**Kick-off: omnidirectional four-wheel mobile chassis**

A group of state universities is tendering for a common driving base for its robotics laboratories. Each laboratory bolts its own arms, racks or sensors on top. We plan 300 a year.

The chassis must drive in any direction without turning its body, and turn on the spot. It must be able to change its direction of travel at standstill under full load.

- Payload 80 kg. The existing equipment frames have four M6 screws, 344 mm apart lengthwise and 184 mm across.
- Speed at least 1.3 m/s on the level. Ramps of 1 in 8, door sills of 8 mm, lift gaps of 30 mm, at least 35 mm clear underneath.
- At most 620 mm long, 550 mm wide and 280 mm high, everything included. At most 60 kg without payload, so that two people can lift it.
- 2.5 hours of loaded driving per charge, at a mean draw of 300 W.
- A 24 V supply of 20 A for the equipment, from sockets that don't stand above the top surface.
- Indoor use from -10 to 40 °C, IP22. It travels between sites by van, with jolts of 3 g.
- A category 1 stop to IEC 60204-1, within 0.7 m from full speed on the level. It must then stay where it is, on the ramp too, and likewise when switched off.

The laboratories do their own repairs. One person must be able to change the battery, or a worn wheel, with hand tools and with the equipment still bolted on.

Processes and suppliers are open.

---

**What the wheels must take**

I allow the full 60 kg for the chassis, so 140 kg loaded and 140 × 9.81 / 4 = 343 N a wheel on average. The payload's screw pattern lies 72 mm ahead of the middle, which brings a front wheel to 343 + 785 × 72 / 388 / 2 = 416 N. A sill taken at speed is the worst case. I assume 3 kN up and 1 kN back at one wheel, an estimate to be tested.

**Going sideways over sills**

| Choice | Taken | Rejected, and why |
|---|---|---|
| Sideways travel | four wheels, each driven and steered | Roller-rim wheels: going sideways, a 20 mm roller meets the 8 mm sill and needs a push of about 5 times its load (9.8 / 2 mm) |
| Four wheels on the floor | rear pair on a beam that swings about a lengthwise pin | Rigid frame: a sill under one wheel lifts another. Four sprung guides: each needs travel above a wheel and actuator that already fill most of the height |
| Wheel drive | geared hub motor | Direct drive: the ramp asks 3.1 N m, the motor gives 1.41 |

Tyres are 125 x 56 mm. The steering axis passes through the tyre's middle, so a straight push doesn't turn the wheel. The steered parts sweep a radius of about 72 mm. With 388 mm wheelbase and 338 mm track they stay inside a 552 x 500 mm body and leave a bay 206 mm wide between the axles for battery and electronics.

The rear beam swings 3 degrees each way onto rubber buffers. An 8 mm sill under one wheel needs asin(8 / 338) = 1.4 degrees.

**Torque at wheel and steering**

| Case | Needed | Available |
|---|---|---|
| Ramp | 140 × 9.81 × (0.124 + 0.02) = 198 N; / 4 × 0.0625 m = 3.1 N m | 6 N m rated |
| Sill, slowly | 416 N × 30.6 mm = 13 N m | 15 N m peak |
| Steering at standstill | 0.7 × 416 N × 16 mm = 4.7 N m | 0.16 × 51 × 0.66 = 5.4 N m |

The hub's carrier stands still, so sun 21 and ring 93 give 4.43 to 1. At 1015 rpm the wheel makes 229 rpm, or 1.5 m/s.

The steering reducer's crossed roller bearing is the only kingpin. The sill's 1 kN acts about 85 mm below it and gives 85 N m against a rating of 124. If the tyre cushioned nothing, the force would point from the sill's edge to the axle and could pass that rating: 3 kN × 30.6 / 54.5 × 85 mm = 143 N m. This needs the first test. If the tyre cushions too little, a reducer with a larger bearing or a lower speed over sills must be settled before release.

**One-sided wheel support**

A bracket with a single leg holds a 17 mm axle, so a wheel comes off downward after four M5 screws. At the clamping flat the sill gives 3 kN × 44 mm / 414 mm³ = 320 MPa. The outer wheel bearing takes half the load, and bends the 10 mm neck inside the sun gear to 1.5 kN × 27 mm / 98 mm³ = 410 MPa, before the fillet's notch effect. The axle is therefore 42CrMo4 at 34 HRC, which yields near 900 MPa. Its 7.5 mm bore takes the leads.

**A frame open for the battery**

Two bulkheads, a floor and two longitudinals form the frame. The battery slides in from the left, so each longitudinal is only 34 mm deep over the bay. A 16 x 8 mm bar welded along its web forms the lower flange there. With the load amidships, 343 N × 194 mm / (81 mm² × 28.5 mm) gives 29 MPa. A sill at full speed may bring about 200 MPa against a yield point of 235, an estimate still to be tested.

The payload's four M6 nuts sit in the longitudinals, right under the deck, so the deck sheet doesn't carry its load in bending. Its screws must stay less than 30 mm below the deck's top, where the bars lie.

The battery holds 40 Ah in a case of 158 x 242 x 150 mm. Its 56 round cells of 6 Ah, eight in series and seven in parallel, stand in two layers, each of seven nested rows of four. At 33 mm apart and 71 mm high they take 149 x 205 x 142 mm, which leaves about 35 mm at the back for the management board and the plug's leads. It weighs about 11 kg.

**Pieces at 300 a year**

| Pieces | Material | Process and what it asks |
|---|---|---|
| Frame, 21 pieces | S235, mostly 3 and 4 mm | laser, some bent; tenons and slots locate them for welding |
| Rear beam | S235 | 40 mm box, 8 mm plate and turned sleeve, welded, then bored |
| Front plate | 6061-T6, 8 mm | cut and bored |
| Steering housings, rims, rotor bells | 6061-T6 | turned; housings also milled |
| Wheel brackets | 6061-T6 | milled from sawn bar |
| Axles, carriers, pivot pin | 42CrMo4 | turned, ground |
| Gears | 16MnCr5 | hobbed or broached, case-hardened |
| Planet pins, spacers | C45 | turned |
| Wheel covers, 2,400 a year | A380 | die-cast, seats turned |
| Tyres | natural rubber | moulded on the rim |
| Deck, rear panel, driver trays | 5052-H32 | laser; panel and trays bent |
| Cowls and skirts at the ends | ABS, 2.5 mm | vacuum formed; walls lean about 1 degree for release |
| Hatch skins | ABS, 2.5 mm | laser, hot bent |
| Light carriers, hatch cleats, latch blocks | ABS | injection moulded, 1 degree of draft |
| Lenses | acrylic | laser, hot bent |

One skirt forming serves both ends.

Motors, strain wave reducers, bearings, battery, switchgear, sockets and light strips are bought.

**Cables through a turning axis**

The steering works 95 degrees each way and pins stop it at 100, so no slip rings are needed. Twelve cores leave the hub through the axle, climb a 7 mm groove in the bracket and rise through the steering axis. They lie in a 270 degree loop on the actuator's lid, which opens and closes as the wheel steers. Each steering cable hangs in a loop to a clip on the bulkhead; the rear loops also take the beam's swing.

**Building and repairing it**

1. Press nuts and standoffs into the loose plates, then weld and coat the frame.
2. Fit the boards; two driver trays slide in from the right.
3. Build hubs and actuators into four corner modules. Hang two under the front plate and two under the beam, and bolt both axles to the frame from below.
4. Fit rear panel, battery, shells, deck and hatches.

Each hatch opens with one screw, and four more free the battery. For a wheel, the cable keeper comes off, the hub unplugs at the bracket, and the axle cap lets it drop.

**Against the brief**

| Target | Verdict |
|---|---|
| Any direction, turn on the spot | met: 95 degrees of steering each way |
| Steer at standstill, loaded | to be tested: if the reducer gives only half at light load, 4.1 N m rated face 4.7; a load 130 mm off the centre line asks 8.0 of the 18 N m peak |
| Payload 80 kg, M6 pattern | pattern met; missed for a tall or off-centre load, whose limit has to be worked out; strength in sill shocks to be tested |
| 1.3 m/s | met: 1.5 |
| Ramp 1 in 8 | met: 3.1 of 6 N m |
| 8 mm sill | torque met slowly with the load on the centre line; 130 mm off it, (416 + 785 × 130 / 338) N × 30.6 mm = 22 N m passes one wheel's 15, so the push of the other wheels has to be worked out; off it and at speed to be tested |
| 30 mm gap | met: the wheel sinks 1.8 mm |
| 35 mm clear | met: 39, under the axle caps' screws |
| 620 x 550 x 280 mm | met: 559 x 500 x 250, with the stop button |
| 60 kg | to be weighed: about 53 with the 40 Ah battery, which leaves 7 for the brakes |
| 2.5 h at 300 W | met warm: 25.6 V × 40 Ah / 300 W = 3.4 h when new, and 2.5 h until the pack has aged to 74%. A 30 Ah pack would save about 3 kg, but cold or ageing would soon take its 2.56 h below 2.5. The hours at -10 °C are to be tested |
| 24 V, 20 A, sunk sockets | met: 25 A; the taller cap ends 5.5 mm below the deck's top |
| IP22, -10 to 40 °C | to be tested |
| 3 g in a van | to be tested |
| Category 1 stop in 0.7 m | 0.56 m at 2 m/s² on the level; to be tested |
| Stay put after a stop | missed on the ramp: there is no friction brake, and with shorted windings it creeps, by estimate below 0.1 m/s. Spring-applied brakes must hold the wheels, with 170 N × 0.0625 m = 10.6 N m in all plus a margin; their room in the hubs and their draw have to be worked out. The model below has neither these brakes nor the stands for a wheel change yet, and brakes, load limit and stands must be settled before it is released |
| Stay put when switched off | to be tested: the wheels first turn into an X |
| Battery and wheel changed with hand tools | battery met; wheel missed, as its screws are reached from below with the chassis jacked up. Stands under the floor plate must carry the loaded 140 kg while hands are below; their height and seats, and a jack that starts below the plate's 51 mm, have to be worked out |
| 300 a year | processes chosen for it; machine hours and suppliers' capacity have to be worked out |

The swinging beam has its price. With the load midway between the axles and a chassis of only 50 kg, beyond about 640 N × 169 mm / 785 N = 138 mm off the centre line, the full payload lifts the far front wheel and rolls the deck onto a stop. The rated load should stay within 130 mm. That leaves 6% on the level to the right. To the left it is already 2 mm too much, as the battery's case lies 75 mm off the centre line and takes about 11 kg × 75 mm / 80 kg = 10 mm of the 138. On a ramp taken sideways it leaves nothing. A lower limit, which counts the load's height, the ramp and a stop while going sideways, must therefore be set before release.

design.py (build123d, millimetres) builds the pieces and their assembly, and ends with product, the parts list, where each made piece names the folder of its shop programs. Its other words: bodies: what moves as one, the first standing still; joins: how the copies of a body hold; joints: a tree, each at 0 in the pose drawn; stops: copies that meet at the end of a range; couples: gears, screws, belts and cables; rolls: how it runs on the floor; cables: drawn only; order: each copy with the way it comes from, and how far; show: about six seconds of the product at work; along: threaded on before the wire is fixed; carries: the load of its use; yearly: how many are made in a year; spec: the ratings, loads, sizes and flows of such a product; drives: what moves each axis; tools: tool points with their payload. Part 1 of 4:

FILE: design.py
"""Four-wheel-steered omnidirectional chassis: 552 x 500 x 250, 80 kg payload. X forward, Y left, Z up."""

import functools
from math import acos, asin, atan2, copysign, cos, degrees, hypot, pi, radians, sin, sqrt, tan

from build123d import *


# ---- Layout
LENGTH, WIDTH, HEIGHT, CLEARANCE = 552, 500, 250, 39
WHEELBASE, TRACK = 388, 338
AXIS_X, AXIS_Y = WHEELBASE / 2, TRACK / 2
TYRE_D, TYRE_W = 125, 56
AXLE_Z = TYRE_D / 2
STEER_RANGE, STEER_STOP, SWING_RANGE = 95, 100, 3
SLIP = 0.03  # off the shaft of a slip fit or a bonded seat
PRESS = 0.04  # on the shaft of a press fit
OUTER_PRESS = 0.012  # off the seat of a bearing's turning outer ring: M7
INNER_SLIP = 0.012  # off the seat of its standing inner ring: g6
INNER_BOND = 0.02  # likewise, where a removable retainer holds that ring: f6
LEAD_IN = 0.6
M3_CLEAR, M4_CLEAR, M5_CLEAR, M6_CLEAR = 3.4, 4.5, 5.5, 6.6
CLINCH_HOLE = {3: 4.2, 4: 5.4, 6: 8.7}  # M3 standoffs, M4 and M6 nuts

# ---- Skin: rows are (height, inset from the envelope)
CORNER_R, SHELL_T = 73, 2.5
FORMED_R = 4  # where a formed wall meets its flange
CORNER_X, CORNER_Y = LENGTH / 2 - CORNER_R, WIDTH / 2 - CORNER_R
DECK_T, DECK_INSET = 4, 12
DECK_Z = HEIGHT - DECK_T
BELT_LOW, BELT_HIGH, BELT_KNEES, KNEE_R, BELT_BEVEL = 146, 181, (121, 172), 12, 1.8
COWL_ROWS = [(BELT_LOW, 0), (204, 1.1), (DECK_Z, 13)]  # the belt leans 1 degree for draft
SKIRT_ROWS = [(49, 20), (103, 5.3), (191, 3.55)]  # likewise
SKIRT_Z, SKIRT_TOP = SKIRT_ROWS[0][0], SKIRT_ROWS[-1][0]
HATCH_ROWS = [*SKIRT_ROWS[:2], (SKIRT_TOP, SKIRT_ROWS[2][1] - 0.15)]  # sheet of even thickness laps closer than a forming
SEAM_X, SEAM_GAP = 107, 0.8
SHELL_X, HATCH_L = SEAM_X + SEAM_GAP / 2, 2 * SEAM_X - SEAM_GAP
FLANGE_INSET, FLANGE_RELIEF = 30, (255, 115)  # the cowl's flange under the deck
LIP_X, LIP_Y = 244, 212  # inner edges of the skirt's bottom lips
ARCH_W, ARCH_TOP, ARCH_R = 157, 94, 12  # along the corner's diagonal; clears a steered tyre on the swing's hard stop
LIGHT_Z, LIGHT_H, LIGHT_RUN, LENS_T, SLOT_R = 164, 10, 10, 2, 4
OVAL_W, OVAL_H, OVAL_Z = 65, 22, 176
BADGE_TOP, BADGE_BOTTOM, BADGE_H, BADGE_T = 183, 132, 34, 1
PAD_W, PAD_H, PAD_T, PAD_Z, PAD_BEVEL = 73, 34, 4, 144, 0.8
NOTCH_X, NOTCH_W, NOTCH_Z, NOTCH_R = 55, 20, 229, 4
HATCH_BEND_R = 5
HOOD_W, HOOD_Z, HOOD_BACK, HOOD_T = 260, 194, -242, 2
VISOR_Z = 231  # where the hood's cheeks run into the cowl
OPENING_X, OPENING_L, OPENING_W = 157, 40, 102
RIM_R = 51  # the deck's rim screws, from the corners' centres
RIM_SCREWS = [(121, CORNER_Y + RIM_R), (CORNER_X + RIM_R * cos(pi / 4), CORNER_Y + RIM_R * sin(pi / 4)), (CORNER_X + RIM_R, 138)]
HOOD_SCREW = (-CORNER_X - RIM_R, 77)
PAYLOAD_X, PAYLOAD_Y = (244, -100), 92  # free M6 threads in the frame, closed by flush blanking screws
AERIAL_HOLE = (228, -202, 4)
SKIRT_SCREW, WAVE_WASHER_T = (119, 218), 0.5
MAGNET_D, MAGNET_T, MAGNET_X = 5, 2, 8  # keeps a hatch upright while its screw is out
LIGHT_STRIP_H, LIGHT_STRIP_T, LIGHT_STRIP_RUN, LIGHT_BAND_H, LIGHT_BAND_RUN, LIGHT_DEPTH, LIGHT_WALL = 10, 2.5, 16, 16, 24, 5, 2

# ---- Welded frame
SHEET_T, PLATE_T, BEND_R = 3, 4, 3
BAY_X = SEAM_X - PLATE_T
TENON_L, TENON_PLAY, TENON_SUNK = 20, 0.2, 1  # tenons and slots locate the plates for welding
FLOOR_TENON_Y, PARTITION_TENONS_Z, CORNER_TENONS_Y = 120, (105, 155), (120, 185)
SILL_Y, SILL_X, SILL_SPLAY, BELLY_Z = 225, 130, 9, SKIRT_Z + SHELL_T  # the floor plate's edges under the hatches
FLOOR_Z = BELLY_Z + PLATE_T
PEG_X, PEG_Y, PEG_D, PEG_HOLE = 70, 215, 5, 6.5
LINTEL_Y, LINTEL_H = 212, 18
LATCH_Z = DECK_Z - LINTEL_H / 2
RAIL_Y, RAIL_FLANGE, RAIL_WAIST_Z = 107, 27, 212  # the two longitudinals
RAIL_FRONT_X, RAIL_REAR_Z = 253, 187
RAIL_PLAY, RAIL_LEAD_IN = (0.1, 0.9), (2, 6)  # to the front bulkhead, which locates it, and to the rear one
STIFFENER_L, STIFFENER_W, STIFFENER_T, STIFFENER_TENON_X = 420, 16, 8, 180  # the lower flange of a longitudinal's waist
CORNER_PLATE_R, CORNER_HOLE = 56, 104  # a driver reaches the housing screws through it
TIE_X, TIE_Y, TIE_HOLE, TIE_PITCH, TIE_W, TIE_T = 140, 136, 6, 11, 3.6, 1.2
WHEEL_LEAD_D, STEERING_CABLE_D = 6, 5
CLIP_Y, CLIP_Z, CLIP_REACH, CLIP_W, CLIP_T, CLIP_GAP = 155, 168, 10.5, 10, 1.2, 0.2  # the steering cable's, on the bulkhead
PARTITION_Y, PARTITION_TOP, TAB_W, TAB_REACH = -55, 208, 50, 32  # its tab holds the battery's tail down
GUIDE_T, GUIDE_PLAY, GUIDE_FLARE, GUIDE_MOUTH_Y = 8, 0.8, 7, 222
LUG_W, LUG_H, LUG_HOLE_AT, LUG_PITCH = 22, 40, 14, 24
HOOD_LUG_Z = 218
WELL_Z, WELL_T, WELL_L, WELL_W, WELL_TAB_Y, SOCKET_Y = 218, 2, 48, 110, 98, 26
GROMMET_HOLE, GROMMET_BORE, GROMMET_Z, GROMMET_Y = 25, 22, 222, (-140, -60, 140)

# ---- Front plate, rear beam and pivot
MODULE_PLATE_Z, MODULE_PLATE_T, MODULE_PLATE_R = 170, 8, 56
BEAM_WAIST, BEAM_FLARE_Y = 56, (104, 116)  # narrow only between the pivot blocks
MODULE_PLATE_TOP = MODULE_PLATE_Z + MODULE_PLATE_T
FRONT_BOLT_X = 32
BOX, BOX_WALL, BOX_R, BOX_L, BOX_MITRE = 40, 3, 4.5, 207, 30  # its ends reach out over the steered brackets
PIVOT_Z = MODULE_PLATE_Z - BOX / 2
PIVOT_D, PIVOT_THREAD = 20, 12
BUSH_OD, BUSH_L, BUSH_FLANGE_D, BUSH_FLANGE_T = 26, 20, 32, 3
SLEEVE_OD, SLEEVE_L = 32, 54
BLOCK_T, BLOCK_EAR, BLOCK_PLAY = 12, 20, 0.3
BLOCK_IN = SLEEVE_L / 2 + BUSH_FLANGE_T + BLOCK_PLAY
BLOCK_OUT = BLOCK_IN + BLOCK_T
BLOCK_XS = [-AXIS_X + side * (BLOCK_IN + BLOCK_T / 2) for side in (1, -1)]
BUFFER_D, BUFFER_T, BUFFER_Y = 16, 4, 90
SWING_STOP_X = -177  # a screw head beside each buffer ends the swing at 3.6 degrees
SET_SCREW, SET_SCREW_L = 6, 10
PIVOT_SPANNER, PIVOT_FLAT, PIVOT_FLAT_L = 22, 9, 8  # across the head's flats; the set screws' flats, from the axis

# ---- Steering actuator: heights from the reducer's seat
STEER_RATIO, SEAT_Z = 51, 162
REDUCER_FLANGE_D, REDUCER_FLANGE_T, REDUCER_PCD, REDUCER_D, REDUCER_TOP = 84, 7, 74, 64, 28.5
OUTPUT_FACE, OUTPUT_D, OUTPUT_PCD, OUTPUT_SEAL_D = -20, 54, 40, 29
INPUT_FACE, INPUT_D, INPUT_PCD, INPUT_SHAFT_D, INPUT_BORE = 35.5, 32, 25.5, 24, 19
REDUCER_SCREWS, REDUCER_TURN, REDUCER_THREAD = 12, 15, 4.5
HOUSING_FLANGE_D, HOUSING_PCD, HOUSING_SCREWS, HOUSING_SPIGOT, HOUSING_D, HOUSING_TOP = 104, 92, 6, 80, 78, 61
HOUSING_FLANGE_T = MODULE_PLATE_Z - SEAT_Z
MOTOR_OD, MOTOR_GAP_D, MOTOR_BORE, MOTOR_Z, MOTOR_STACK, MOTOR_HEADS, MOTOR_SLOTS = 60, 43, 36, 35, 6, 4, 18
ROTOR_SHAFT_BORE, ROTOR_SHAFT_SKIRT, ROTOR_SCREW_Z = 17.5, 39, INPUT_FACE + 4
TUBE_BORE, TUBE_D, TUBE_SEAT, TUBE_FLANGE_D, TUBE_FLANGE_T, TUBE_TOP = 12, 16, 15, 26, 3, 60
LEDGE_Z, LEDGE_D, LEDGE_PCD, LEDGE_TURNS, LID_SPACER_L, LID_T, LID_HOLE = 49.5, 74, 66, (-130, -50, 90), 10, 1.5, 26
BOARD_T, BOARD_HOLE = 1.6, 3.2
LID_Z = LEDGE_Z + BOARD_T + LID_SPACER_L
# Its socket, a Micro-Fit 3.0 header of 10 ways, ends inside the housing's round, so that a finished module passes the plate's bore
HEADER_SIZE, HEADER_MOUTH, HEADER_NOSE, HEADER_CATCH, PLUG_SIZE = (19.2, 7.4, 9.9), 37.7, (15, 6, 7), (2.5, 0.7), (15.9, 8.3, 7.7)
HEADER_PEG_D, HEADER_PEG_X, HEADER_PEG_BACK = 3, 3.85, 4.6
WINDOW_W, WINDOW_Z, WINDOW_TURN, KEY_NOTCH = 20, 46, 120, 6  # each case is turned until its window looks outboard and toward the bulkhead
MOTOR_PAD_R, MOTOR_PAD_TURNS = 26.5, (-128, -118, -62)  # the motor's leads are soldered into the encoder board
# Each encoder is a nonius disc, whose 2 mm poles reach no further than the chip that faces them: the motor's under the board, the output's above it
DISC_D, DISC_BORE, DISC_T, CHIP_R, CHIP_T, CHIP_GAP = 45, 29, 2, 18.4, 0.9, 0.6
MOTOR_MAGNET_Z, OUTPUT_MAGNET_Z = LEDGE_Z - CHIP_T - CHIP_GAP - DISC_T, LEDGE_Z + BOARD_T + CHIP_T + CHIP_GAP
ROTOR_SHAFT_TOP = MOTOR_MAGNET_Z + DISC_T + 0.5
ENCODER_HUB_D, HUB_SCREW_L, HUB_SCREW_Z = 35, 8, (OUTPUT_MAGNET_Z + DISC_T + TUBE_TOP) / 2
ENCODER_BOARD_D, ENCODER_BOARD_BORE = LEDGE_D - 0.5, 22
STOP_R, STOP_D, STOP_L, STOP_OFF = 46, 5, 20, 20
STOP_DRILL, STOP_HOLE_D = 4.8, 4.98  # dowel reamer
STOP_REACH = STOP_OFF + STEER_STOP + 2 * degrees(asin(STOP_D / 2 / STOP_R))  # fixed pins, each way from inboard

# ---- Wheel bracket: Y points outboard
ARM_TOP, ARM_T, BRACKET_W = SEAT_Z + OUTPUT_FACE, 14, 50
LEG_IN, LEG_OUT, GUSSET, ELBOW_R = -44, -61, 14, 12
FOOT_OUT, FOOT_TOP = -68, 74  # the foot lengthens the axle's seat
GROOVE_W, GROOVE_LEG, GROOVE_ARM, GROOVE_R = 7, 7, 11, 15
AXLE_D, AXLE_FLAT, AXLE_BORE, AXLE_TAIL, FLAT_R, FLAT_PLAY = 17, 7, 7.5, -70.5, 1, 0.2  # the cap lies in the flat, whose ends keep the axle from sliding
CAP_L, CAP_W, CAP_SCREW_PITCH, CLAMP_GAP = 40, LEG_IN - FOOT_OUT, (28, 12), 0.3
CAP_Z = CLEARANCE + 5  # its M5 heads are the lowest point
CAP_T = AXLE_Z - AXLE_FLAT - CAP_Z
LEG_BOTTOM = AXLE_Z - AXLE_FLAT + CLAMP_GAP
CONNECTOR_Z, CONNECTOR_SIZE, CONNECTOR_PITCH = 100, (19, 25, 10.8), 3  # a mated pair of Micro-Fit 3.0, 12 ways, with its latch toward the pocket's floor
CONNECTOR_POCKET, CONNECTOR_DEPTH, FAN_L, FAN_TIP = (19.6, 30, 3), 11, 13, 32  # at each end the cores fan out over 13, as deep as the groove
KEEPER_W, KEEPER_LOW, KEEPER_SCREW_X, KEEPER_T = 42, 83, 16.5, 1.5
TONGUE_W, TONGUE_L, TONGUE_TURN, TONGUE_GRIP = 6, 12, 45, 0.5  # the keeper's tongue presses the lead's sleeve on the groove's bend
OUTPUT_SINK, STOP_SINK, PILOT_H = 4, 7, 0.8

# ---- Hub wheel: Z along the axle from the tyre's middle, outboard
TREADS, TREAD_W, TREAD_DEPTH, TREAD_SLANT, TREAD_DRAFT, TYRE_SHOULDER = 12, 2.5, 2, 28, 25, 2.5
RIM_D, RIM_SEAT, RIM_BORE, RIM_RECESS = 106, 86, 83, 102
RIM_REGISTER, REGISTER_Z = 88, 21.5  # centres the covers; the ring gear's knurl passes it clear
COVER_IN, COVER_OUT, SPIGOT_END = 25, TYRE_W / 2, 22
DOME_BASE_R, DOME_R, DOME_Z, BOSS_R, BOSS_Z, COVER_HOLE = 44, 41, 39, 26, 42, 18
COVER_PCD, COVER_SCREWS, COVER_LINE = 95, 6, 1.2
HUB_CAP_D, HUB_CAP_Z = 19, 45
MAIN_BEARING, ROTOR_BEARING, PLANET_BEARING = (AXLE_D, 22.8, 35, 10), (15, 17.9, 24, 5), (8, 10.6, 16, 5)  # bore, inner ring, outside, width
MAIN_BEARING_Z, ROTOR_BEARING_Z, PLANET_BEARING_Z = 29.5, -4, 15
COLLAR_R, BELL_HUB_R = 11, 14.5  # what the wheel bearings' inner rings bear on; what holds the rotor's bearings
STATOR_D, STATOR_BORE, STATOR_Z, STATOR_L, STATOR_TEETH, STATOR_HEADS = 68, 18, -19, 14, 18, 4.5
ROTOR_OD, ROTOR_ID, ROTOR_FROM, ROTOR_TO, ROTOR_POLES = 80, 74, -21.5, 5, 20
MAGNETS_TO = -1.5  # they overhang more outboard, and so draw the rotor against its shoulders
MODULE, SUN_TEETH, PLANET_TEETH, RING_TEETH, PLANETS, BACKLASH = 0.8, 21, 36, 93, 3, 0.06
PLANET_ORBIT = MODULE * (SUN_TEETH + PLANET_TEETH) / 2
SUN_FACE, PLANET_FACE, RING_FACE = (12.5, 22), (13.5, 21.5), (13, 21.8)
SUN_SHANK, SUN_BORE, PIN_SHANK = 14, 10.6, 6
CARRIER_Z, CARRIER_T, CARRIER_D, CARRIER_BORE = 23, 5, 58, 8.8
AXLE_END, NECK_D, NECK_Z, NECK_FILLET = 39, 10, 5.8, 1.5  # the neck passes through the sun
LEAD_HOLE_Z, LEAD_HOLE_D, LEAD_FLAT, LEAD_BUSH_BORE, LEAD_BUSH_FLANGE = -24.2, 8, 10, 7, 10
KEY, KEY_L, KEY_SUNK, KEY_HUB, KEY_Z = 3, 12, 1.8, 1.4, STATOR_Z + STATOR_L / 2  # the stator's
SPLINE_MODULE, SPLINE_TEETH, SPLINE_ANGLE, SPLINE_PLAY = 0.3, 31, 25, 0.02  # the carrier's, centred on its flanks
SPLINE_D, SPLINE_NECK, SPLINE_Z = SPLINE_MODULE * (SPLINE_TEETH + 2), 8.5, 28  # the sun passes over it
SENSOR_SCREW_R, SENSOR_SCREW_TURN, SENSOR_R, SENSOR_SPAN, SENSOR_SPACER_L, SENSOR_LEADS_X = 15.5, 50, (12, 38), 70, 6, 18
SENSOR_LEADS_PITCH = 3.6
SENSOR_Z = STATOR_Z - SENSOR_SPACER_L - BOARD_T

# ---- Electrics
BATTERY_W, BATTERY_H, BATTERY_Y, BATTERY_EAR_Z = 158, 150, (-46, 196), 132
STANDOFF_L = 10
DRIVER_SIZE, DRIVER_Y, DRIVER_Z = (148, 72), -135, (168, 94)
DRIVER_HOLES = [(u, v) for u in (-70, 0, 70) for v in (-32, 32)]
DRIVER_CHANNEL, MOTOR_PLUG_V, DRIVER_POWER_PLUG, DRIVER_BUS_PLUGS = 38, -29, (0, -16), [(-12, 30), (12, 30)]
TRAY_T, TRAY_Z, TRAY_RIB, TRAY_EAR, TRAY_SCREWS_X = 2, (FLOOR_Z + 0.5, 207), 16, 33, (77, 92)
TRAY_TENONS_Z, TRAY_TENON_L = (75, 185), 16
CONTROLLER_SIZE, CONTROLLER_Z = (110, 66), 171
CONTROLLER_HOLES = [(u, v) for u in (-51, 51) for v in (-29, 29)]
CONTROLLER_PLUGS = {"coil": (-38, -26), "relays": (-21, -26), "battery": (-4, -27), "bus": (14, -27), "power": (36, -25), "stop": (-37, 26), "switch": (-19, 26), "user": (4, 27), "radio": (20, 27)}
LIGHT_PLUGS = [(48, 14), (-48, 14), (-48, 2), (48, 2)]
POWER_SIZE, POWER_Y = (130, 100), -156
POWER_HOLES = [(u, v) for u in (-61, 0, 61) for v in (-46, 46)]
POWER_TERMINALS = {"drive": (-19, 32), "minus": (0, 32), "battery": (19, 32), "contactor": (19, 17)}
POWER_PLUGS = {"relays": (-2.5, -37.6), "logic": (11, -45), "computer": (51, -43.5), "charger": (57, -33), "brake": (-55.5, -4), "chopper": (-56, -33), "accessories": [(55, -5), (55, -19)], "drivers": [(54, 16), (-54, 16), (-54, 32), (54, 32)]}
BATTERY_PLUG_Z, BATTERY_PLUG_PITCH, BATTERY_PLUG, BATTERY_PLUG_L = 96, 56, (14, 34), 20
SOCKET_FLANGE_T, SOCKET_FLOAT, SOCKET_LEAD_IN, SOCKET_END_PLAY, FLOAT_BUSH_D, FLOAT_BUSH_HEAD = 5, 1.2, 1.5, 3, 5.5, (11, 1)
CONTACTOR_AT, CONTACTOR_PITCH = (-36, 100), 54
FUSE_AT, FUSE_PITCH, FOOT_T = (32, 101), 58, 3
RESISTOR_Y, RESISTOR_Z, RESISTOR_SIZE, RESISTOR_PITCH, GLAND_L = 50, 95, (65, 48, 25), (35, 37), 8  # on the bulkheads' outer faces, which cool them; the pivot's nut drops past
RECEIVER_SIZE, RECEIVER_PITCH, RECEIVER_LEAD_Z, AERIAL_L = (26, 46, 14), 66, 10, 57  # amid the front plate; the aerials reach out past its edge
PANEL_Z, STOP_Y, SWITCH_Y, REAR_SOCKETS_Y = 220, 58, 22, (-8, -62)
STOP_HOLE, SWITCH_HOLE, SOCKET_HOLE = 22.3, 19.2, 22.2
STOP_RISE, STOP_TRAVEL, STOP_DEEP = 39, 5, 47  # the head stands 7 proud of the hood, for a palm

UP = (Align.CENTER, Align.CENTER, Align.MIN)
DOWN = (Align.CENTER, Align.CENTER, Align.MAX)


# ---- Sketch helpers
def polar(radius, angle):
    return radius * cos(radians(angle)), radius * sin(radians(angle))


def circle_of(diameter, count, start=0):
    return [polar(diameter / 2, start + 360 * k / count) for k in range(count)]


def both_sides(half):
    """A closed outline from its half on the +Y side."""
    return [*half, *[(p[0], -p[1], *p[2:]) for p in reversed(half)]]


def rectangle(width, height, radius=0, at=(0, 0)):
    return [(at[0] + sx * width / 2, at[1] + sy * height / 2, radius) for sx, sy in ((1, -1), (1, 1), (-1, 1), (-1, -1))]


def corners(outline):
    """For each corner (x, y) or (x, y, radius) of a closed outline: where its arc starts, its middle, its end, and its radius, negative if it turns right."""
    out = []
    for before, point, after in zip([outline[-1], *outline], outline, [*outline[1:], outline[0]]):
        radius, here = point[2] if len(point) > 2 else 0, Vector(*point[:2])
        back, on = (Vector(*before[:2]) - here).normalized(), (Vector(*after[:2]) - here).normalized()
        half = acos(max(-1, min(1, back.dot(on)))) / 2
        run = radius / tan(half)
        middle = here + (back + on).normalized() * (radius / sin(half) - radius) if radius else here
        out.append((here + back * run, middle, here + on * run, radius if on.cross(back).Z > 0 else -radius))
    return out


def sketch(outline, plane=Plane.XY):
    ends, edges = corners(outline), []
    for (start, middle, end, radius), following in zip(ends, [*ends[1:], ends[0]]):
        if radius:
            edges.append(Edge.make_three_point_arc(start, middle, end))
        if (following[0] - end).length > 1e-6:
            edges.append(Edge.make_line(end, following[0]))
    face = Face(Wire(edges))
    return plane * (face if face.normal_at().Z > 0 else -face)


def chamfered(profile):
    """A turned profile of (r, z) or (r, z, chamfer), with its chamfers drawn out."""
    out = []
    for before, point, after in zip([profile[-1], *profile], profile, [*profile[1:], profile[0]]):
        for other in (before, after) if len(point) > 2 else (None,):
            share = point[2] / hypot(other[0] - point[0], other[1] - point[1]) if other else 0
            out.append(tuple(point[i] + share * (other[i] - point[i]) if other else point[i] for i in (0, 1)))
    return out


def section(profile):
    return sketch(chamfered(profile), Plane.XZ)


def strip(line, thickness, radius):
    """The section of bent sheet: its left face follows the open line, and each bend has that inner radius."""
    ways = [(Vector(*b) - Vector(*a)).normalized() for a, b in zip(line, line[1:])]
    near, far = [], []
    for point, into, out in zip(line, [ways[0], *ways], [*ways, ways[-1]]):
        turn, across = into.cross(out).Z, (into + out) * (thickness / (1 + into.dot(out)))
        radii = (0, 0) if abs(turn) < 1e-9 else (radius, radius + thickness) if turn > 0 else (radius + thickness, radius)
        near.append((*point, radii[0]))
        far.append((point[0] + across.Y, point[1] - across.X, radii[1]))
    return near + far[::-1]


def jog(edge, middle, depth, length):
    """The corners of a tenon or notch on an edge that runs along +Y at that X."""
    return [(edge, middle - length / 2), (edge + depth, middle - length / 2), (edge + depth, middle + length / 2), (edge, middle + length / 2)]


def swapped(outline):
    return [(p[1], p[0], *p[2:]) for p in outline]


def plate(outline, thickness, holes=(), slots=()):
    """A flat piece on z = 0 with through holes (x, y, diameter) and slots of any outline."""
    with BuildPart() as piece:
        extrude(sketch(outline), thickness)
        for slot in slots:
            extrude(sketch(slot), thickness, mode=Mode.SUBTRACT)
        for diameter in {hole[2] for hole in holes}:
            with Locations(*[hole[:2] for hole in holes if hole[2] == diameter]):
                Cylinder(diameter / 2, thickness, align=UP, mode=Mode.SUBTRACT)
    return piece.part


def turned(profile):
    with BuildPart() as piece:
        revolve(section(profile), Axis.Z)
    return piece.part


def ring(bore, outside, low, high):
    return turned([(bore / 2, low), (outside / 2, low), (outside / 2, high), (bore / 2, high)])


def disc(diameter):
    return rectangle(diameter, diameter, diameter / 2)


def side_view(x):
    """A plane across X whose sketch axes are Y and Z."""
    return Plane.YZ.offset(x)


def front_view(y):
    """A plane across Y whose sketch axes are X and Z; it faces -Y."""
    return Plane.XZ.offset(-y)


def facing_left(y):
    return Plane(origin=(0, y, 0), x_dir=(-1, 0, 0), z_dir=(0, 1, 0))


# ---- Skin
def inset_at(rows, z):
    (z0, a), (z1, b) = next((pair for pair in zip(rows, rows[1:]) if z <= pair[1][0]), rows[-2:])
    return a + (b - a) * (z - z0) / (z1 - z0)


def lean_at(rows, z):
    return degrees(atan2(inset_at(rows, z + 1) - inset_at(rows, z), 1))


def inner_rows(rows, low, high):
    """The rows of the wall's inside, from low to high."""
    moved = [(z, inset) for z, inset, _ in strip(rows[::-1], SHELL_T, 0)[len(rows):]]
    return [(low, inset_at(moved, low)), *moved[1:-1], (high, inset_at(moved, high))]


def plan(inset):
    return rectangle(LENGTH - 2 * inset, WIDTH - 2 * inset, CORNER_R - inset)


def skin(rows):
    return Solid.make_loft([sketch(plan(inset), Plane.XY.offset(z)).outer_wire() for z, inset in rows], ruled=True)


def formed_skin(rows, floor, radius):
    """A skin that is rounded into its floor, which is its first or its last row."""
    with BuildPart() as body:
        add(skin(rows))
        fillet(body.edges().group_by(Axis.Z)[floor], radius)
    return body.part


def diagonal(side):
    """The plane through a front corner's centre that faces out along its diagonal; its sketch Y is up."""
    return Plane(origin=(CORNER_X, side * CORNER_Y, 0), x_dir=(-side, 1, 0), z_dir=(1, side, 0))


def lens_radius(rows):
    return CORNER_R - inset_at(rows, LIGHT_Z)


def light_slot(rows):
    return rectangle(2 * (lens_radius(rows) + LIGHT_RUN) / sqrt(2) + 0.4, LIGHT_H + 0.1, SLOT_R, (0, LIGHT_Z))


FLANGE_X, FLANGE_Y = LENGTH / 2 - FLANGE_INSET, WIDTH / 2 - FLANGE_INSET
FLANGE_START = [(SEAM_X - 12, FLANGE_Y), (FLANGE_X, FLANGE_Y, CORNER_R - FLANGE_INSET)]
FRONT_FLANGE_CUT = both_sides([*FLANGE_START, (FLANGE_X, FLANGE_RELIEF[1] + 7, 6), (*FLANGE_RELIEF, 6)])
REAR_FLANGE_CUT = both_sides(FLANGE_START)
HOOD_CUT_W, HOOD_CUT_Z = HOOD_W + 1, HOOD_Z - 0.5
FRONT_BELT = [(SEAM_X - 12, BELT_HIGH), (BELT_KNEES[0], BELT_HIGH, KNEE_R), (BELT_KNEES[1], BELT_LOW, KNEE_R), (BELT_KNEES[1] + 20, BELT_LOW - 1)]  # the step runs out into the level edge
OVAL_CUT = rectangle(OVAL_W + 0.1, OVAL_H + 0.1, OVAL_H / 2 + 0.05, (0, OVAL_Z))
FLOOR_CUT = both_sides([(SEAM_X - 12, LIP_Y), (LIP_X, LIP_Y, 30)])
ARCH_CUT = [(ARCH_W / 2, SKIRT_Z - 12), (ARCH_W / 2, ARCH_TOP, ARCH_R), (-ARCH_W / 2, ARCH_TOP, ARCH_R), (-ARCH_W / 2, SKIRT_Z - 12)]


def mirrored_points(points):
    return [(x, side * y) for side in (-1, 1) for x, y in points]


def bevel_section(z):
    """What the bevel takes off the belt's lower edge at that height, as (inset, z)."""
    inset = inset_at(COWL_ROWS, z)
    return [(inset + BELT_BEVEL + 1, z - 1), (inset - 2, z + BELT_BEVEL + 2), (inset - 2, z - 1)]


def cowl_body(edge):
    """The front end of the cowl, down to a level bevelled edge."""
    inset = inset_at(COWL_ROWS, edge)
    with BuildPart() as cowl:
        add(formed_skin([(edge, inset + BELT_BEVEL), (edge + BELT_BEVEL, inset_at(COWL_ROWS, edge + BELT_BEVEL)), *COWL_ROWS[1:]], -1, FORMED_R))
        add(formed_skin(inner_rows(COWL_ROWS, edge - 1, DECK_Z - SHELL_T), -1, FORMED_R - SHELL_T), mode=Mode.SUBTRACT)
        split(bisect_by=side_view(SHELL_X))
    return cowl.part


def make_front_cowl():
    with BuildPart() as cowl:
        add(cowl_body(BELT_LOW))
        step = [*FRONT_BELT, (FRONT_BELT[-1][0], BELT_LOW - 8), (FRONT_BELT[0][0], BELT_LOW - 8)]
        extrude(sketch(step, Plane.XZ), WIDTH, both=True, mode=Mode.SUBTRACT)
        flank = Plane(origin=(0, BELT_BEVEL - WIDTH / 2, BELT_LOW), x_dir=(1, 0, 0), z_dir=(0, *polar(1, 180 - lean_at(COWL_ROWS, BELT_LOW))))
        bevel = Solid.extrude_taper(sketch(step, flank.shift_origin(flank.from_local_coords((0, -BELT_LOW, 0)))), flank.z_dir * 2 * BELT_BEVEL, -45)
        add([bevel, bevel.mirror(Plane.XZ)], mode=Mode.SUBTRACT)
        for side in (-1, 1):
            extrude(sketch(light_slot(COWL_ROWS), diagonal(side)), 2 * CORNER_R, mode=Mode.SUBTRACT)
        extrude(sketch(FRONT_FLANGE_CUT, Plane.XY.offset(DECK_Z)), SHELL_T + 1, both=True, mode=Mode.SUBTRACT)
        extrude(sketch(OVAL_CUT, side_view(LENGTH / 2)), 10, both=True, mode=Mode.SUBTRACT)
        with Locations(*[(x, y, DECK_Z) for x, y in mirrored_points(RIM_SCREWS)]):
            Hole(M5_CLEAR / 2, SHELL_T + 0.5)
    return cowl.part


def make_rear_cowl():
    with BuildPart() as cowl:
        add(cowl_body(BELT_HIGH))
        extrude(sketch(REAR_FLANGE_CUT, Plane.XY.offset(DECK_Z)), SHELL_T + 1, both=True, mode=Mode.SUBTRACT)
        with Locations((LENGTH / 2, 0, HOOD_CUT_Z)):
            Box(2 * FLANGE_INSET + 10, HOOD_CUT_W, DECK_Z, align=UP, mode=Mode.SUBTRACT)
        with Locations(*[(x, y, DECK_Z) for x, y in mirrored_points(RIM_SCREWS)]):
            Hole(M5_CLEAR / 2, SHELL_T + 0.5)
    return cowl.part


def make_skirt():
    """One forming serves both ends."""
    with BuildPart() as skirt:
        add(formed_skin(SKIRT_ROWS, 0, FORMED_R))
        add(formed_skin(inner_rows(SKIRT_ROWS, SKIRT_Z + SHELL_T, SKIRT_TOP + 1), 0, FORMED_R - SHELL_T), mode=Mode.SUBTRACT)
        split(bisect_by=side_view(SHELL_X))
        extrude(sketch(FLOOR_CUT, Plane.XY.offset(SKIRT_Z)), SHELL_T + 1, both=True, mode=Mode.SUBTRACT)
        for side in (-1, 1):
            extrude(sketch(ARCH_CUT, diagonal(side)), CORNER_R + 10, both=True, mode=Mode.SUBTRACT)
            extrude(sketch(light_slot(SKIRT_ROWS), diagonal(side)), 2 * CORNER_R, mode=Mode.SUBTRACT)
        with Locations(*[(x, y, SKIRT_Z + SHELL_T + 0.5) for x, y in mirrored_points([SKIRT_SCREW])]):
            Hole(M5_CLEAR / 2, SHELL_T + 1)
    return skirt.part


def hatch_line(rows, low, high):
    """The outer face of a left hatch skin as (y, z), from the bottom up."""
    return [(WIDTH / 2 - inset_at(rows, z), z) for z in (low, rows[1][0], high)]


HATCH_COWL_LINE = hatch_line(COWL_ROWS, BELT_HIGH, DECK_Z - 0.5)
HATCH_PANEL_LINE = hatch_line(HATCH_ROWS, SKIRT_Z, SKIRT_TOP)
SLOPE = lean_at(COWL_ROWS, NOTCH_Z)
NOTCH_DEPTH = (HATCH_COWL_LINE[-1][1] - NOTCH_Z) / cos(radians(SLOPE))


def hatch_cowl(hand):
    with BuildPart() as cowl:
        extrude(sketch(strip(HATCH_COWL_LINE[::-1], SHELL_T, HATCH_BEND_R), side_view(0)), HATCH_L / 2, both=True)
        extrude(sketch([(WIDTH / 2 - inset, z) for inset, z in bevel_section(BELT_HIGH)], side_view(0)), SEAM_X, both=True, mode=Mode.SUBTRACT)
        slope = Plane(origin=(hand * NOTCH_X, *HATCH_COWL_LINE[-1]), x_dir=(1, 0, 0), z_dir=(0, *polar(1, SLOPE)))
        extrude(sketch(rectangle(NOTCH_W, 2 * NOTCH_DEPTH, NOTCH_R), slope), 2 * SHELL_T, both=True, mode=Mode.SUBTRACT)
    return cowl.part


def make_left_hatch_cowl():
    return hatch_cowl(1)


def make_right_hatch_cowl():
    return hatch_cowl(-1)


def make_hatch_panel():
    with BuildPart() as panel:
        extrude(sketch(strip(HATCH_PANEL_LINE[::-1], SHELL_T, HATCH_BEND_R), side_view(0)), HATCH_L / 2, both=True)
    return panel.part


PAD_OUTLINE = rectangle(PAD_W, PAD_H, 3)
OVAL_OUTLINE = rectangle(OVAL_W, OVAL_H, OVAL_H / 2)
BADGE_OUTLINE = [(BADGE_TOP / 2, 0), (-BADGE_TOP / 2, 0), (-BADGE_BOTTOM / 2, -BADGE_H, 6), (BADGE_BOTTOM / 2, -BADGE_H, 6)]


def make_hatch_pad():
    with BuildPart() as pad:
        extrude(sketch(PAD_OUTLINE), PAD_T)
        chamfer(pad.edges().group_by(Axis.Z)[-1], PAD_BEVEL)
    return pad.part


def make_oval_window():
    return plate(OVAL_OUTLINE, LENS_T)


def make_badge():
    return plate(BADGE_OUTLINE, BADGE_T)


def wall_inside(rows, z):
    return WIDTH / 2 - inset_at(inner_rows(rows, rows[0][0], rows[-1][0]), z)


LATCH_BACK, LATCH_T, MOULDED_WALL, DRAFT = LINTEL_Y + PLATE_T, 4, 3, 1
LATCH_MOUTH = [(wall_inside(COWL_ROWS, z), z) for z in (NOTCH_Z - 12, DECK_Z + 8)]
MAGNET_SEAT = facing_left(LATCH_BACK).location * Pos(MAGNET_X, LATCH_Z)


def latch_outline(wall, top):
    half, low = (NOTCH_W - 1) / 2 + wall, NOTCH_Z - 0.3 - wall
    return [(-half, top), (-half, low, NOTCH_R + wall), (half, low, NOTCH_R + wall), (half, top)]


def latch_pocket():
    return Solid.extrude_taper(sketch(latch_outline(0, DECK_Z + 2), facing_left(LATCH_BACK + LATCH_T)), (0, 30, 0), -DRAFT)


def make_latch_block():
    """Bonded behind the notch."""
    with BuildPart() as block:
        extrude(sketch(latch_outline(MOULDED_WALL, DECK_Z - 2.5), facing_left(LATCH_BACK)), 30, taper=-DRAFT)
        add(latch_pocket(), mode=Mode.SUBTRACT)
        extrude(sketch([*LATCH_MOUTH, *[(WIDTH / 2, z) for _, z in LATCH_MOUTH[::-1]]], side_view(0)), NOTCH_W, both=True, mode=Mode.SUBTRACT)
        with Locations(facing_left(LATCH_BACK + LATCH_T) * Pos(0, LATCH_Z)):
            Hole(M5_CLEAR / 2, LATCH_T)
        with Locations(MAGNET_SEAT):
            Cylinder(MAGNET_D / 2 + 0.1, MAGNET_T + 0.1, align=UP, mode=Mode.SUBTRACT)
    return block.part


CLEAT_H, CLEAT_L = 14, 2 * PEG_X + 16
CLEAT_BACK = [(wall_inside(SKIRT_ROWS, z), z) for z in (FLOOR_Z, FLOOR_Z + CLEAT_H)]


def make_hatch_cleat():
    """Bonded along the hatch's foot; its pegs drop into the floor plate."""
    foot, top = FLOOR_Z + MOULDED_WALL, FLOOR_Z + CLEAT_H
    outline = [(PEG_Y - 5, FLOOR_Z), *CLEAT_BACK, (CLEAT_BACK[1][0] - MOULDED_WALL, top), (wall_inside(SKIRT_ROWS, foot) - MOULDED_WALL, foot, 1.5), (PEG_Y - 4.9, foot)]
    with BuildPart() as cleat:
        extrude(sketch(rectangle(CLEAT_L, 60, 0, (0, SILL_Y)), Plane.XY.offset(FLOOR_Z)), CLEAT_H, taper=DRAFT)
        extrude(sketch(outline, side_view(0)), CLEAT_L, both=True, mode=Mode.INTERSECT)
        with Locations(*[(side * PEG_X, PEG_Y, FLOOR_Z) for side in (-1, 1)]):
            Cone(PEG_D / 2 - 0.4, PEG_D / 2, PLATE_T, align=DOWN)
    return cleat.part


def corner_band(radius, thickness, run):
    """A strip round a corner's centre, with that outer radius and straight ends."""
    return strip([(-run, radius), (radius, radius), (radius, -run)], thickness, radius - thickness)


def lens(rows):
    radius, run = lens_radius(rows), LIGHT_RUN - LIGHT_H / 2
    with BuildPart() as piece:
        extrude(sketch(corner_band(radius, LENS_T, run)), LIGHT_H / 2, both=True)
        with Locations(Location((-run, radius - LENS_T / 2, 0), (90, 0, 0)), Location((radius - LENS_T / 2, -run, 0), (0, 90, 0))):
            Cylinder(LIGHT_H / 2, LENS_T)
    return piece.part


def make_front_lens():
    return lens(COWL_ROWS)


def make_rear_lens():
    return lens(SKIRT_ROWS)


def light_band(z, inset, thickness, run):
    """A band along the inside of the skirt's corner, at that height above the light's middle."""
    return sketch(corner_band(wall_inside(SKIRT_ROWS, LIGHT_Z + z) - CORNER_Y - inset, thickness, run), Plane.XY.offset(z))


LIGHT_SHELF_Z = LIGHT_BAND_H / 2 + LIGHT_WALL


def make_light_carrier():
    """A shelf and two end walls are bonded in the skirt's corner; the band that hangs between them holds the strip facing the lens."""
    low, high, draft = -LIGHT_BAND_H / 2, LIGHT_BAND_H / 2, LIGHT_BAND_H * tan(radians(DRAFT))
    with BuildPart() as carrier:
        loft([light_band(low, 0, LIGHT_DEPTH + LIGHT_WALL - draft, LIGHT_BAND_RUN - draft), light_band(LIGHT_SHELF_Z, 0, LIGHT_DEPTH + LIGHT_WALL + 1.5 * draft, LIGHT_BAND_RUN)], ruled=True)
        loft([light_band(low - 1, -1, LIGHT_DEPTH + 1, LIGHT_BAND_RUN - MOULDED_WALL + draft), light_band(high, -1, LIGHT_DEPTH + 1, LIGHT_BAND_RUN - MOULDED_WALL)], ruled=True, mode=Mode.SUBTRACT)
    return carrier.part


def make_light_strip():
    """A potted flexible LED strip with its back on the carrier's band."""
    with BuildPart() as piece:
        loft([light_band(side * LIGHT_STRIP_H / 2, LIGHT_DEPTH - LIGHT_STRIP_T, LIGHT_STRIP_T, LIGHT_STRIP_RUN) for side in (-1, 1)], ruled=True)
    return piece.part


DECK_SCREWS = mirrored_points([*RIM_SCREWS, *[(-x, y) for x, y in RIM_SCREWS[:2]], HOOD_SCREW])
PAYLOAD_POINTS = mirrored_points([(x, PAYLOAD_Y) for x in PAYLOAD_X])
DECK_OPENING = rectangle(OPENING_L, OPENING_W, 2, (OPENING_X, 0))
M4_SINK = 9  # ISO 10642 head


def make_deck():
    with BuildPart() as deck:
        add(plate(plan(DECK_INSET), DECK_T, [AERIAL_HOLE]))
        extrude(sketch(DECK_OPENING), DECK_T, mode=Mode.SUBTRACT)
        with Locations(*[(x, y, DECK_T) for x, y in DECK_SCREWS]):
            CounterSinkHole(M4_CLEAR / 2, M4_SINK / 2, counter_sink_angle=90)
        with Locations(*[(x, y, DECK_T) for x, y in PAYLOAD_POINTS]):
            CounterSinkHole(M6_CLEAR / 2, M4_SINK / 2, counter_sink_angle=90)
    return deck.part


def tray(length, width, depth, thickness, end_depth):
    """A four-sided tray on z = 0 with open corners; the walls across Y are end_depth high."""
    flat = 2 * thickness
    with BuildPart() as piece:
        extrude(sketch(strip([(length / 2, depth), (length / 2, 0), (-length / 2, 0), (-length / 2, depth)], thickness, thickness), Plane.XZ), width / 2 - flat, both=True)
        extrude(sketch(strip([(width / 2, end_depth), (width / 2, 0), (-width / 2, 0), (-width / 2, end_depth)], thickness, thickness), Plane.YZ), length / 2 - flat, both=True)
    return piece.part


HOOD_H, HOOD_DEPTH = DECK_Z - HOOD_Z, LENGTH / 2 + HOOD_BACK
HOOD_LUGS = [(side * (RAIL_Y - SHEET_T - LUG_HOLE_AT), HOOD_LUG_Z + up * LUG_PITCH / 2) for side in (-1, 1) for up in (-1, 1)]
HOOD_HOLES = [(z - PANEL_Z, y, d) for y, z, d in [(STOP_Y, PANEL_Z, STOP_HOLE), (SWITCH_Y, PANEL_Z, SWITCH_HOLE), *[(y, PANEL_Z, SOCKET_HOLE) for y in REAR_SOCKETS_Y], *[(y, z, M5_CLEAR) for y, z in HOOD_LUGS]]]
HOOD_NUT_DEPTH = HOOD_BACK - HOOD_SCREW[0]
CHEEK_ROWS = [(HOOD_Z, inset_at(COWL_ROWS, HOOD_Z)), COWL_ROWS[1], (VISOR_Z, inset_at(COWL_ROWS, VISOR_Z)), (DECK_Z, 0)]
CHEEK_EDGE = [(z - PANEL_Z, inset_at(CHEEK_ROWS, z)) for z in (HOOD_Z + 2 * HOOD_T, COWL_ROWS[1][0], VISOR_Z, DECK_Z - 2 * HOOD_T)]  # what is cut back from the lips


def make_rear_panel():
    """The hood and its switch panel: its X is up, its Z aft. The panel's layout is."""
    with BuildPart() as panel:
        add(tray(HOOD_H, HOOD_W, HOOD_DEPTH, HOOD_T, HOOD_DEPTH))
        edge = [(x, HOOD_DEPTH - back) for x, back in CHEEK_EDGE]
        extrude(sketch([*edge, (edge[-1][0], HOOD_DEPTH), (edge[0][0], HOOD_DEPTH)], Plane.XZ), HOOD_W / 2, both=True, mode=Mode.SUBTRACT)
        for x, y, diameter in HOOD_HOLES:
            with Locations((x, y, HOOD_T)):
                Hole(diameter / 2, HOOD_T)
        with Locations(*[Location((HOOD_H / 2, side * HOOD_SCREW[1], HOOD_NUT_DEPTH), (0, 90, 0)) for side in (-1, 1)]):
            Hole(CLINCH_HOLE[4] / 2, HOOD_T)
    return panel.part


# ---- Hub wheel
def tread_grooves():
    """Each groove as a plane tangent to the tread: a broken line round the middle, and a V that opens to each shoulder in turn."""
    for k in range(TREADS):
        for turn, z, slant, length in ((0.25, 0, 82, 20), (0.75, 0, -82, 20), (-0.16, 18, TREAD_SLANT, 26), (0.16, 18, -TREAD_SLANT, 26), (0.34, -18, -TREAD_SLANT, 26), (0.66, -18, TREAD_SLANT, 26)):
            angle = 360 * (k + turn) / TREADS
            yield Plane(origin=(*polar(TYRE_D / 2 - TREAD_DEPTH, angle), z), x_dir=(0, 0, 1), z_dir=(*polar(1, angle), 0)) * Rot(0, 0, slant), length


TYRE_PROFILE = [(RIM_D / 2, -TYRE_W / 2), (TYRE_D / 2, -TYRE_W / 2, TYRE_SHOULDER), (TYRE_D / 2, TYRE_W / 2, TYRE_SHOULDER), (RIM_D / 2, TYRE_W / 2)]


@functools.cache
def make_tyre():
    flare = 2 * TREAD_DEPTH * tan(radians(TREAD_DRAFT))  # on each width, from the floor to the tread
    grooves = [Solid.make_loft([sketch(rectangle(length + k * flare, TREAD_W + (k - 0.5) * flare), Plane(place).offset(k * TREAD_DEPTH)).outer_wire() for k in (0, 2)]) for place, length in tread_grooves()]
    with BuildPart() as tyre:
        revolve(section(TYRE_PROFILE), Axis.Z)
        add(grooves, mode=Mode.SUBTRACT)
    return tyre.part


RIM_PROFILE = [(RIM_D / 2, -COVER_OUT, 0.3), (RIM_D / 2, COVER_OUT, 0.3), (RIM_RECESS / 2, COVER_OUT, 0.3), (RIM_RECESS / 2, COVER_IN), (RIM_REGISTER / 2, COVER_IN, 0.4), (RIM_REGISTER / 2, REGISTER_Z), (RIM_SEAT / 2, REGISTER_Z, 0.4),
               (RIM_SEAT / 2, RING_FACE[0]), (RIM_BORE / 2, RING_FACE[0]), (RIM_BORE / 2, -REGISTER_Z), (RIM_REGISTER / 2, -REGISTER_Z), (RIM_REGISTER / 2, -COVER_IN, 0.4), (RIM_RECESS / 2, -COVER_IN), (RIM_RECESS / 2, -COVER_OUT, 0.3)]
COVER_HOLES = circle_of(COVER_PCD, COVER_SCREWS)
M3_DEEP, M3_THREAD = 11, 8.5  # blind M3: drilled, tapped


def blind_thread(size, drilled, tapped, pitch):
    """Cuts a blind tapped hole at the current locations."""
    Hole((size - pitch) / 2, drilled)
    Hole(size / 2, tapped)


def make_rim():
    with BuildPart() as rim:
        revolve(section(RIM_PROFILE), Axis.Z)
        with Locations(Pos(0, 0, COVER_IN), Location((0, 0, -COVER_IN), (180, 0, 0))), Locations(*COVER_HOLES):
            blind_thread(3, M3_DEEP, M3_THREAD, 0.5)
    return rim.part


def seat_radius(bearing):
    return (bearing[2] - OUTER_PRESS) / 2


def journal_radius(bearing):
    return (bearing[0] - (INNER_BOND if bearing == ROTOR_BEARING else INNER_SLIP)) / 2


COVER_SEAT_Z = MAIN_BEARING_Z + MAIN_BEARING[3] + 0.1

COVER_DOME = [(DOME_BASE_R, COVER_OUT, 0.5), (DOME_R, DOME_Z, 0.8), (BOSS_R + 0.5, DOME_Z), (BOSS_R, BOSS_Z, 0.5)]
COVER_HOLLOW = [(21, MAIN_BEARING_Z), (21.5, DOME_Z - 3, 0.8), (38, DOME_Z - 3, 1), (40, SPIGOT_END)]
COVER_PROFILE = [((RIM_REGISTER - SLIP) / 2, SPIGOT_END, 0.5), ((RIM_REGISTER - SLIP) / 2, COVER_IN), (RIM_RECESS / 2 - 0.2, COVER_IN), (RIM_RECESS / 2 - 0.3, COVER_OUT), *COVER_DOME, (COVER_HOLE / 2, BOSS_Z), (COVER_HOLE / 2, COVER_SEAT_Z + 0.5),
                 (15, COVER_SEAT_Z + 0.5), (15, COVER_SEAT_Z), (seat_radius(MAIN_BEARING), COVER_SEAT_Z), (seat_radius(MAIN_BEARING), MAIN_BEARING_Z, 0.5), *COVER_HOLLOW]


def cover_lines():
    """The six fine ribs that run from the boss down the dome."""
    rib = [(BOSS_R, DOME_Z - 1), (BOSS_R, DOME_Z + 0.6), (DOME_R + 0.4, DOME_Z + 0.6), (DOME_BASE_R + 0.8, COVER_OUT - 0.5), (DOME_BASE_R - 1, COVER_OUT - 0.5), (DOME_R - 1.5, DOME_Z - 1)]
    one = Solid.extrude(sketch(rib, front_view(COVER_LINE / 2)), (0, -COVER_LINE, 0))
    return [Rot(0, 0, 360 * (k + 0.5) / COVER_SCREWS) * one for k in range(COVER_SCREWS)]


def make_wheel_cover():
    with BuildPart() as cover:
        revolve(section(COVER_PROFILE), Axis.Z)
        add(cover_lines())
        with Locations(*[(x, y, COVER_OUT) for x, y in COVER_HOLES]):
            Hole(M3_CLEAR / 2)
    return cover.part


HUB_CAP_PROFILE = [(0, HUB_CAP_Z - 2), (6.5, HUB_CAP_Z - 2), (6.5, BOSS_Z - 1.8), ((COVER_HOLE - SLIP) / 2, BOSS_Z - 1.8, 0.3), ((COVER_HOLE - SLIP) / 2, BOSS_Z), (HUB_CAP_D / 2, BOSS_Z), (HUB_CAP_D / 2, HUB_CAP_Z, 0.5), (0, HUB_CAP_Z)]


def make_hub_cap():
    return turned(HUB_CAP_PROFILE)


def tooth_half(teeth, radius, thinner, module, angle):
    """Half the angle of an involute tooth at that radius."""
    base = module * teeth / 2 * cos(radians(angle))
    involute = lambda roll: tan(roll) - roll
    return degrees((pi * module / 2 - thinner) / (module * teeth) + involute(radians(angle)) - involute(acos(min(1, base / radius))))


def gear_teeth(teeth, root, tip, thinner, start=0, module=MODULE, angle=20):
    """For each tooth, its points from root to root."""
    base = max(root, module * teeth / 2 * cos(radians(angle)))
    radii = [root] * (base > root) + [base, (base + tip) / 2, tip]
    return [[polar(r, start + 360 * k / teeth + side * tooth_half(teeth, r, thinner, module, angle)) for side in (-1, 1) for r in radii[::-side]] for k in range(teeth)]


def gear_sketch(teeth, z):
    edges = []
    for tooth, following in zip(teeth, [*teeth[1:], teeth[0]]):
        half = len(tooth) // 2
        edges += [Edge.make_three_point_arc(*tooth[half - 3:half]), Edge.make_line(tooth[half - 1], tooth[half]), Edge.make_three_point_arc(*tooth[half:half + 3]), Edge.make_line(tooth[-1], following[0])]
        if half > 3:
            edges += [Edge.make_line(*tooth[:2]), Edge.make_line(*tooth[-2:])]
    return Pos(0, 0, z) * Face(Wire(edges))


def spline_teeth(root, thinner):
    return gear_teeth(SPLINE_TEETH, root, SPLINE_D / 2 + SPLINE_MODULE / 4, thinner, 0, SPLINE_MODULE, SPLINE_ANGLE)


AXLE_SPLINE, CARRIER_SPLINE = spline_teeth(SPLINE_MODULE * (SPLINE_TEETH / 2 - 1.25), SPLINE_PLAY), spline_teeth(CARRIER_BORE / 2 - 0.05, 0)
AXLE_BORE_END, FOOT_MIDDLE, GROOVE_FLOOR_Y = LEAD_HOLE_Z + LEAD_HOLE_D / 2 + 1, (LEG_IN + FOOT_OUT) / 2, LEG_OUT + GROOVE_LEG
STATOR_SEAT_R = (STATOR_BORE - SLIP) / 2
AXLE_PROFILE = [(AXLE_BORE / 2, AXLE_TAIL, 0.5), (journal_radius(MAIN_BEARING), AXLE_TAIL, 0.5), (journal_radius(MAIN_BEARING), -MAIN_BEARING_Z), (COLLAR_R, -MAIN_BEARING_Z, 0.3), (COLLAR_R, STATOR_Z, 0.3), (STATOR_SEAT_R, STATOR_Z),
                (STATOR_SEAT_R, ROTOR_BEARING_Z, 0.4), (journal_radius(ROTOR_BEARING), ROTOR_BEARING_Z), (journal_radius(ROTOR_BEARING), NECK_Z, 0.3), (NECK_D / 2, NECK_Z), (NECK_D / 2, CARRIER_Z),
                (SPLINE_D / 2, SPLINE_Z), (SPLINE_D / 2, AXLE_END, 0.6), (0, AXLE_END), (0, AXLE_BORE_END), (AXLE_BORE / 2, AXLE_BORE_END)]


def key_outline(middle):
    return rectangle(KEY_L, KEY, KEY / 2, (middle, 0))


def axle_top(height):
    """A plane along the axle, facing its top (+X); its sketch X is the axle's Z."""
    return Plane(origin=(height, 0, 0), x_dir=(0, 0, 1), z_dir=(1, 0, 0))


def make_axle():
    """Quenched and tempered; its X points up. The leads come in by the bush in the cross hole, and leave by the slot, which spares the crown where the wheel's load bears."""
    with BuildPart() as axle:
        revolve(section(AXLE_PROFILE), Axis.Z)
        fillet(axle.edges().filter_by(GeomType.CIRCLE).filter_by_position(Axis.Z, NECK_Z, NECK_Z + 0.1).sort_by(SortBy.RADIUS)[0], NECK_FILLET)
        extrude(sketch(rectangle(AXLE_D, CAP_W + 2 * FLAT_PLAY, FLAT_R, (-AXLE_FLAT - AXLE_D / 2, FOOT_MIDDLE)), Plane.XZ), AXLE_D, both=True, mode=Mode.SUBTRACT)
        extrude(sketch(rectangle(2 * (GROOVE_FLOOR_Y - AXLE_TAIL), GROOVE_W, GROOVE_W / 2, (AXLE_TAIL, 0)), axle_top(0)), AXLE_D, mode=Mode.SUBTRACT)
        extrude(sketch(rectangle(LEAD_HOLE_D, LEAD_HOLE_D, LEAD_HOLE_D / 2, (LEAD_HOLE_Z, 0)), axle_top(0)), AXLE_D, mode=Mode.SUBTRACT)
        extrude(sketch(rectangle(12, AXLE_D, 0, (LEAD_HOLE_Z, 0)), axle_top(LEAD_FLAT)), 2, mode=Mode.SUBTRACT)
        extrude(sketch(key_outline(KEY_Z), axle_top(STATOR_BORE / 2 - KEY_SUNK)), KEY, mode=Mode.SUBTRACT)
        add(ring(SPLINE_NECK, AXLE_D, CARRIER_Z, SPLINE_Z), mode=Mode.SUBTRACT)  # the hob runs out here
        with BuildSketch(Plane.XY.offset(SPLINE_Z)):
            Circle(AXLE_D / 2)
            add(gear_sketch(AXLE_SPLINE, 0), mode=Mode.SUBTRACT)
        extrude(amount=AXLE_END - SPLINE_Z, mode=Mode.SUBTRACT)
        with Locations((0, 0, AXLE_END)):
            blind_thread(3, M3_DEEP, M3_THREAD, 0.5)
    return axle.part


def make_lead_bush():
    bore, flange, seat = LEAD_BUSH_BORE / 2, LEAD_BUSH_FLANGE / 2, (LEAD_HOLE_D - SLIP) / 2
    return turned([(bore, 0.75), (flange, 0.75), (flange, 0), (seat, 0), (seat, -5.25, 0.2), (bore, -5.25)])


def make_key():
    return plate(key_outline(0), KEY)


def keyway(bore):
    return rectangle(bore / 2 + KEY_HUB, KEY, 0, ((bore / 2 + KEY_HUB) / 2, 0))


def tip_radius(teeth):
    return MODULE * (teeth / 2 + 1)


def spur_teeth(teeth):
    return gear_teeth(teeth, MODULE * (teeth / 2 - 1.25), tip_radius(teeth), BACKLASH)


RING_TIP = MODULE * (RING_TEETH / 2 - 0.85)
RING_GAPS = gear_teeth(RING_TEETH, RING_TIP, MODULE * (RING_TEETH / 2 + 1.25), -BACKLASH, 180 / RING_TEETH)
SUN_PROFILE = [(SUN_BORE / 2, SUN_FACE[0] - 5.5), ((SUN_SHANK + PRESS) / 2, SUN_FACE[0] - 5.5, 0.4), ((SUN_SHANK + PRESS) / 2, SUN_FACE[0]), (tip_radius(SUN_TEETH), SUN_FACE[0]), (tip_radius(SUN_TEETH), SUN_FACE[1]), (SUN_BORE / 2, SUN_FACE[1])]
PLANET_LIP_Z = PLANET_BEARING_Z + PLANET_BEARING[3]
PLANET_PROFILE = [(seat_radius(PLANET_BEARING), PLANET_FACE[0], 0.4), (tip_radius(PLANET_TEETH), PLANET_FACE[0]), (tip_radius(PLANET_TEETH), PLANET_FACE[1]), (6.75, PLANET_FACE[1]), (6.75, PLANET_LIP_Z), (seat_radius(PLANET_BEARING), PLANET_LIP_Z)]
RING_PROFILE = [(RING_TIP - 0.1, RING_FACE[0]), (RIM_SEAT / 2 + PRESS, RING_FACE[0], 0.6), (RIM_SEAT / 2 + PRESS, RING_FACE[1], 0.6), (RING_TIP - 0.1, RING_FACE[1])]


def spur_gear(profile, teeth):
    with BuildPart() as gear:
        revolve(section([(r + 1 if r == tip_radius(teeth) else r, *rest) for r, *rest in profile]), Axis.Z)
        extrude(gear_sketch(spur_teeth(teeth), 0), CARRIER_Z, dir=(0, 0, 1), mode=Mode.INTERSECT)
    return gear.part


def make_sun_gear():
    """Its shank is knurled, to hold in warm aluminium."""
    return spur_gear(SUN_PROFILE, SUN_TEETH)


def make_planet_gear():
    return spur_gear(PLANET_PROFILE, PLANET_TEETH)


def make_ring_gear():
    """Its outside is knurled, to hold in warm aluminium."""
    with BuildPart() as gear:
        revolve(section(RING_PROFILE), Axis.Z)
        extrude(gear_sketch(RING_GAPS, 0), CARRIER_Z, dir=(0, 0, 1), mode=Mode.SUBTRACT)
    return gear.part


CARRIER_TOP = CARRIER_Z + CARRIER_T
CARRIER_END = MAIN_BEARING_Z + MAIN_BEARING[3]
PIN_HEAD_D, PIN_SEAT, PIN_PRESS = 10, PLANET_BEARING[0] - 0.01, 0.03
PLANET_PIN_PROFILE = [(0, PLANET_BEARING_Z - 1.2), (PIN_HEAD_D / 2, PLANET_BEARING_Z - 1.2, 0.3), (PIN_HEAD_D / 2, PLANET_BEARING_Z), (PIN_SEAT / 2, PLANET_BEARING_Z), (PIN_SEAT / 2, PLANET_LIP_Z - 0.2, 0.3),
                      ((PIN_SHANK + PIN_PRESS) / 2, PLANET_LIP_Z - 0.2), ((PIN_SHANK + PIN_PRESS) / 2, CARRIER_TOP, 0.4), (0, CARRIER_TOP)]
PLANET_SPACER_PROFILE = [(PIN_SHANK / 2 + 0.1, PLANET_LIP_Z), (PIN_HEAD_D / 2, PLANET_LIP_Z), (PIN_HEAD_D / 2, CARRIER_Z), (PIN_SHANK / 2 + 0.1, CARRIER_Z)]
CARRIER_PROFILE = [(CARRIER_BORE / 2, CARRIER_Z), (CARRIER_D / 2, CARRIER_Z, 0.4), (CARRIER_D / 2, CARRIER_TOP, 0.4), (COLLAR_R, CARRIER_TOP), (COLLAR_R, MAIN_BEARING_Z), (journal_radius(MAIN_BEARING), MAIN_BEARING_Z), (journal_radius(MAIN_BEARING), CARRIER_END, 0.5), (CARRIER_BORE / 2, CARRIER_END)]
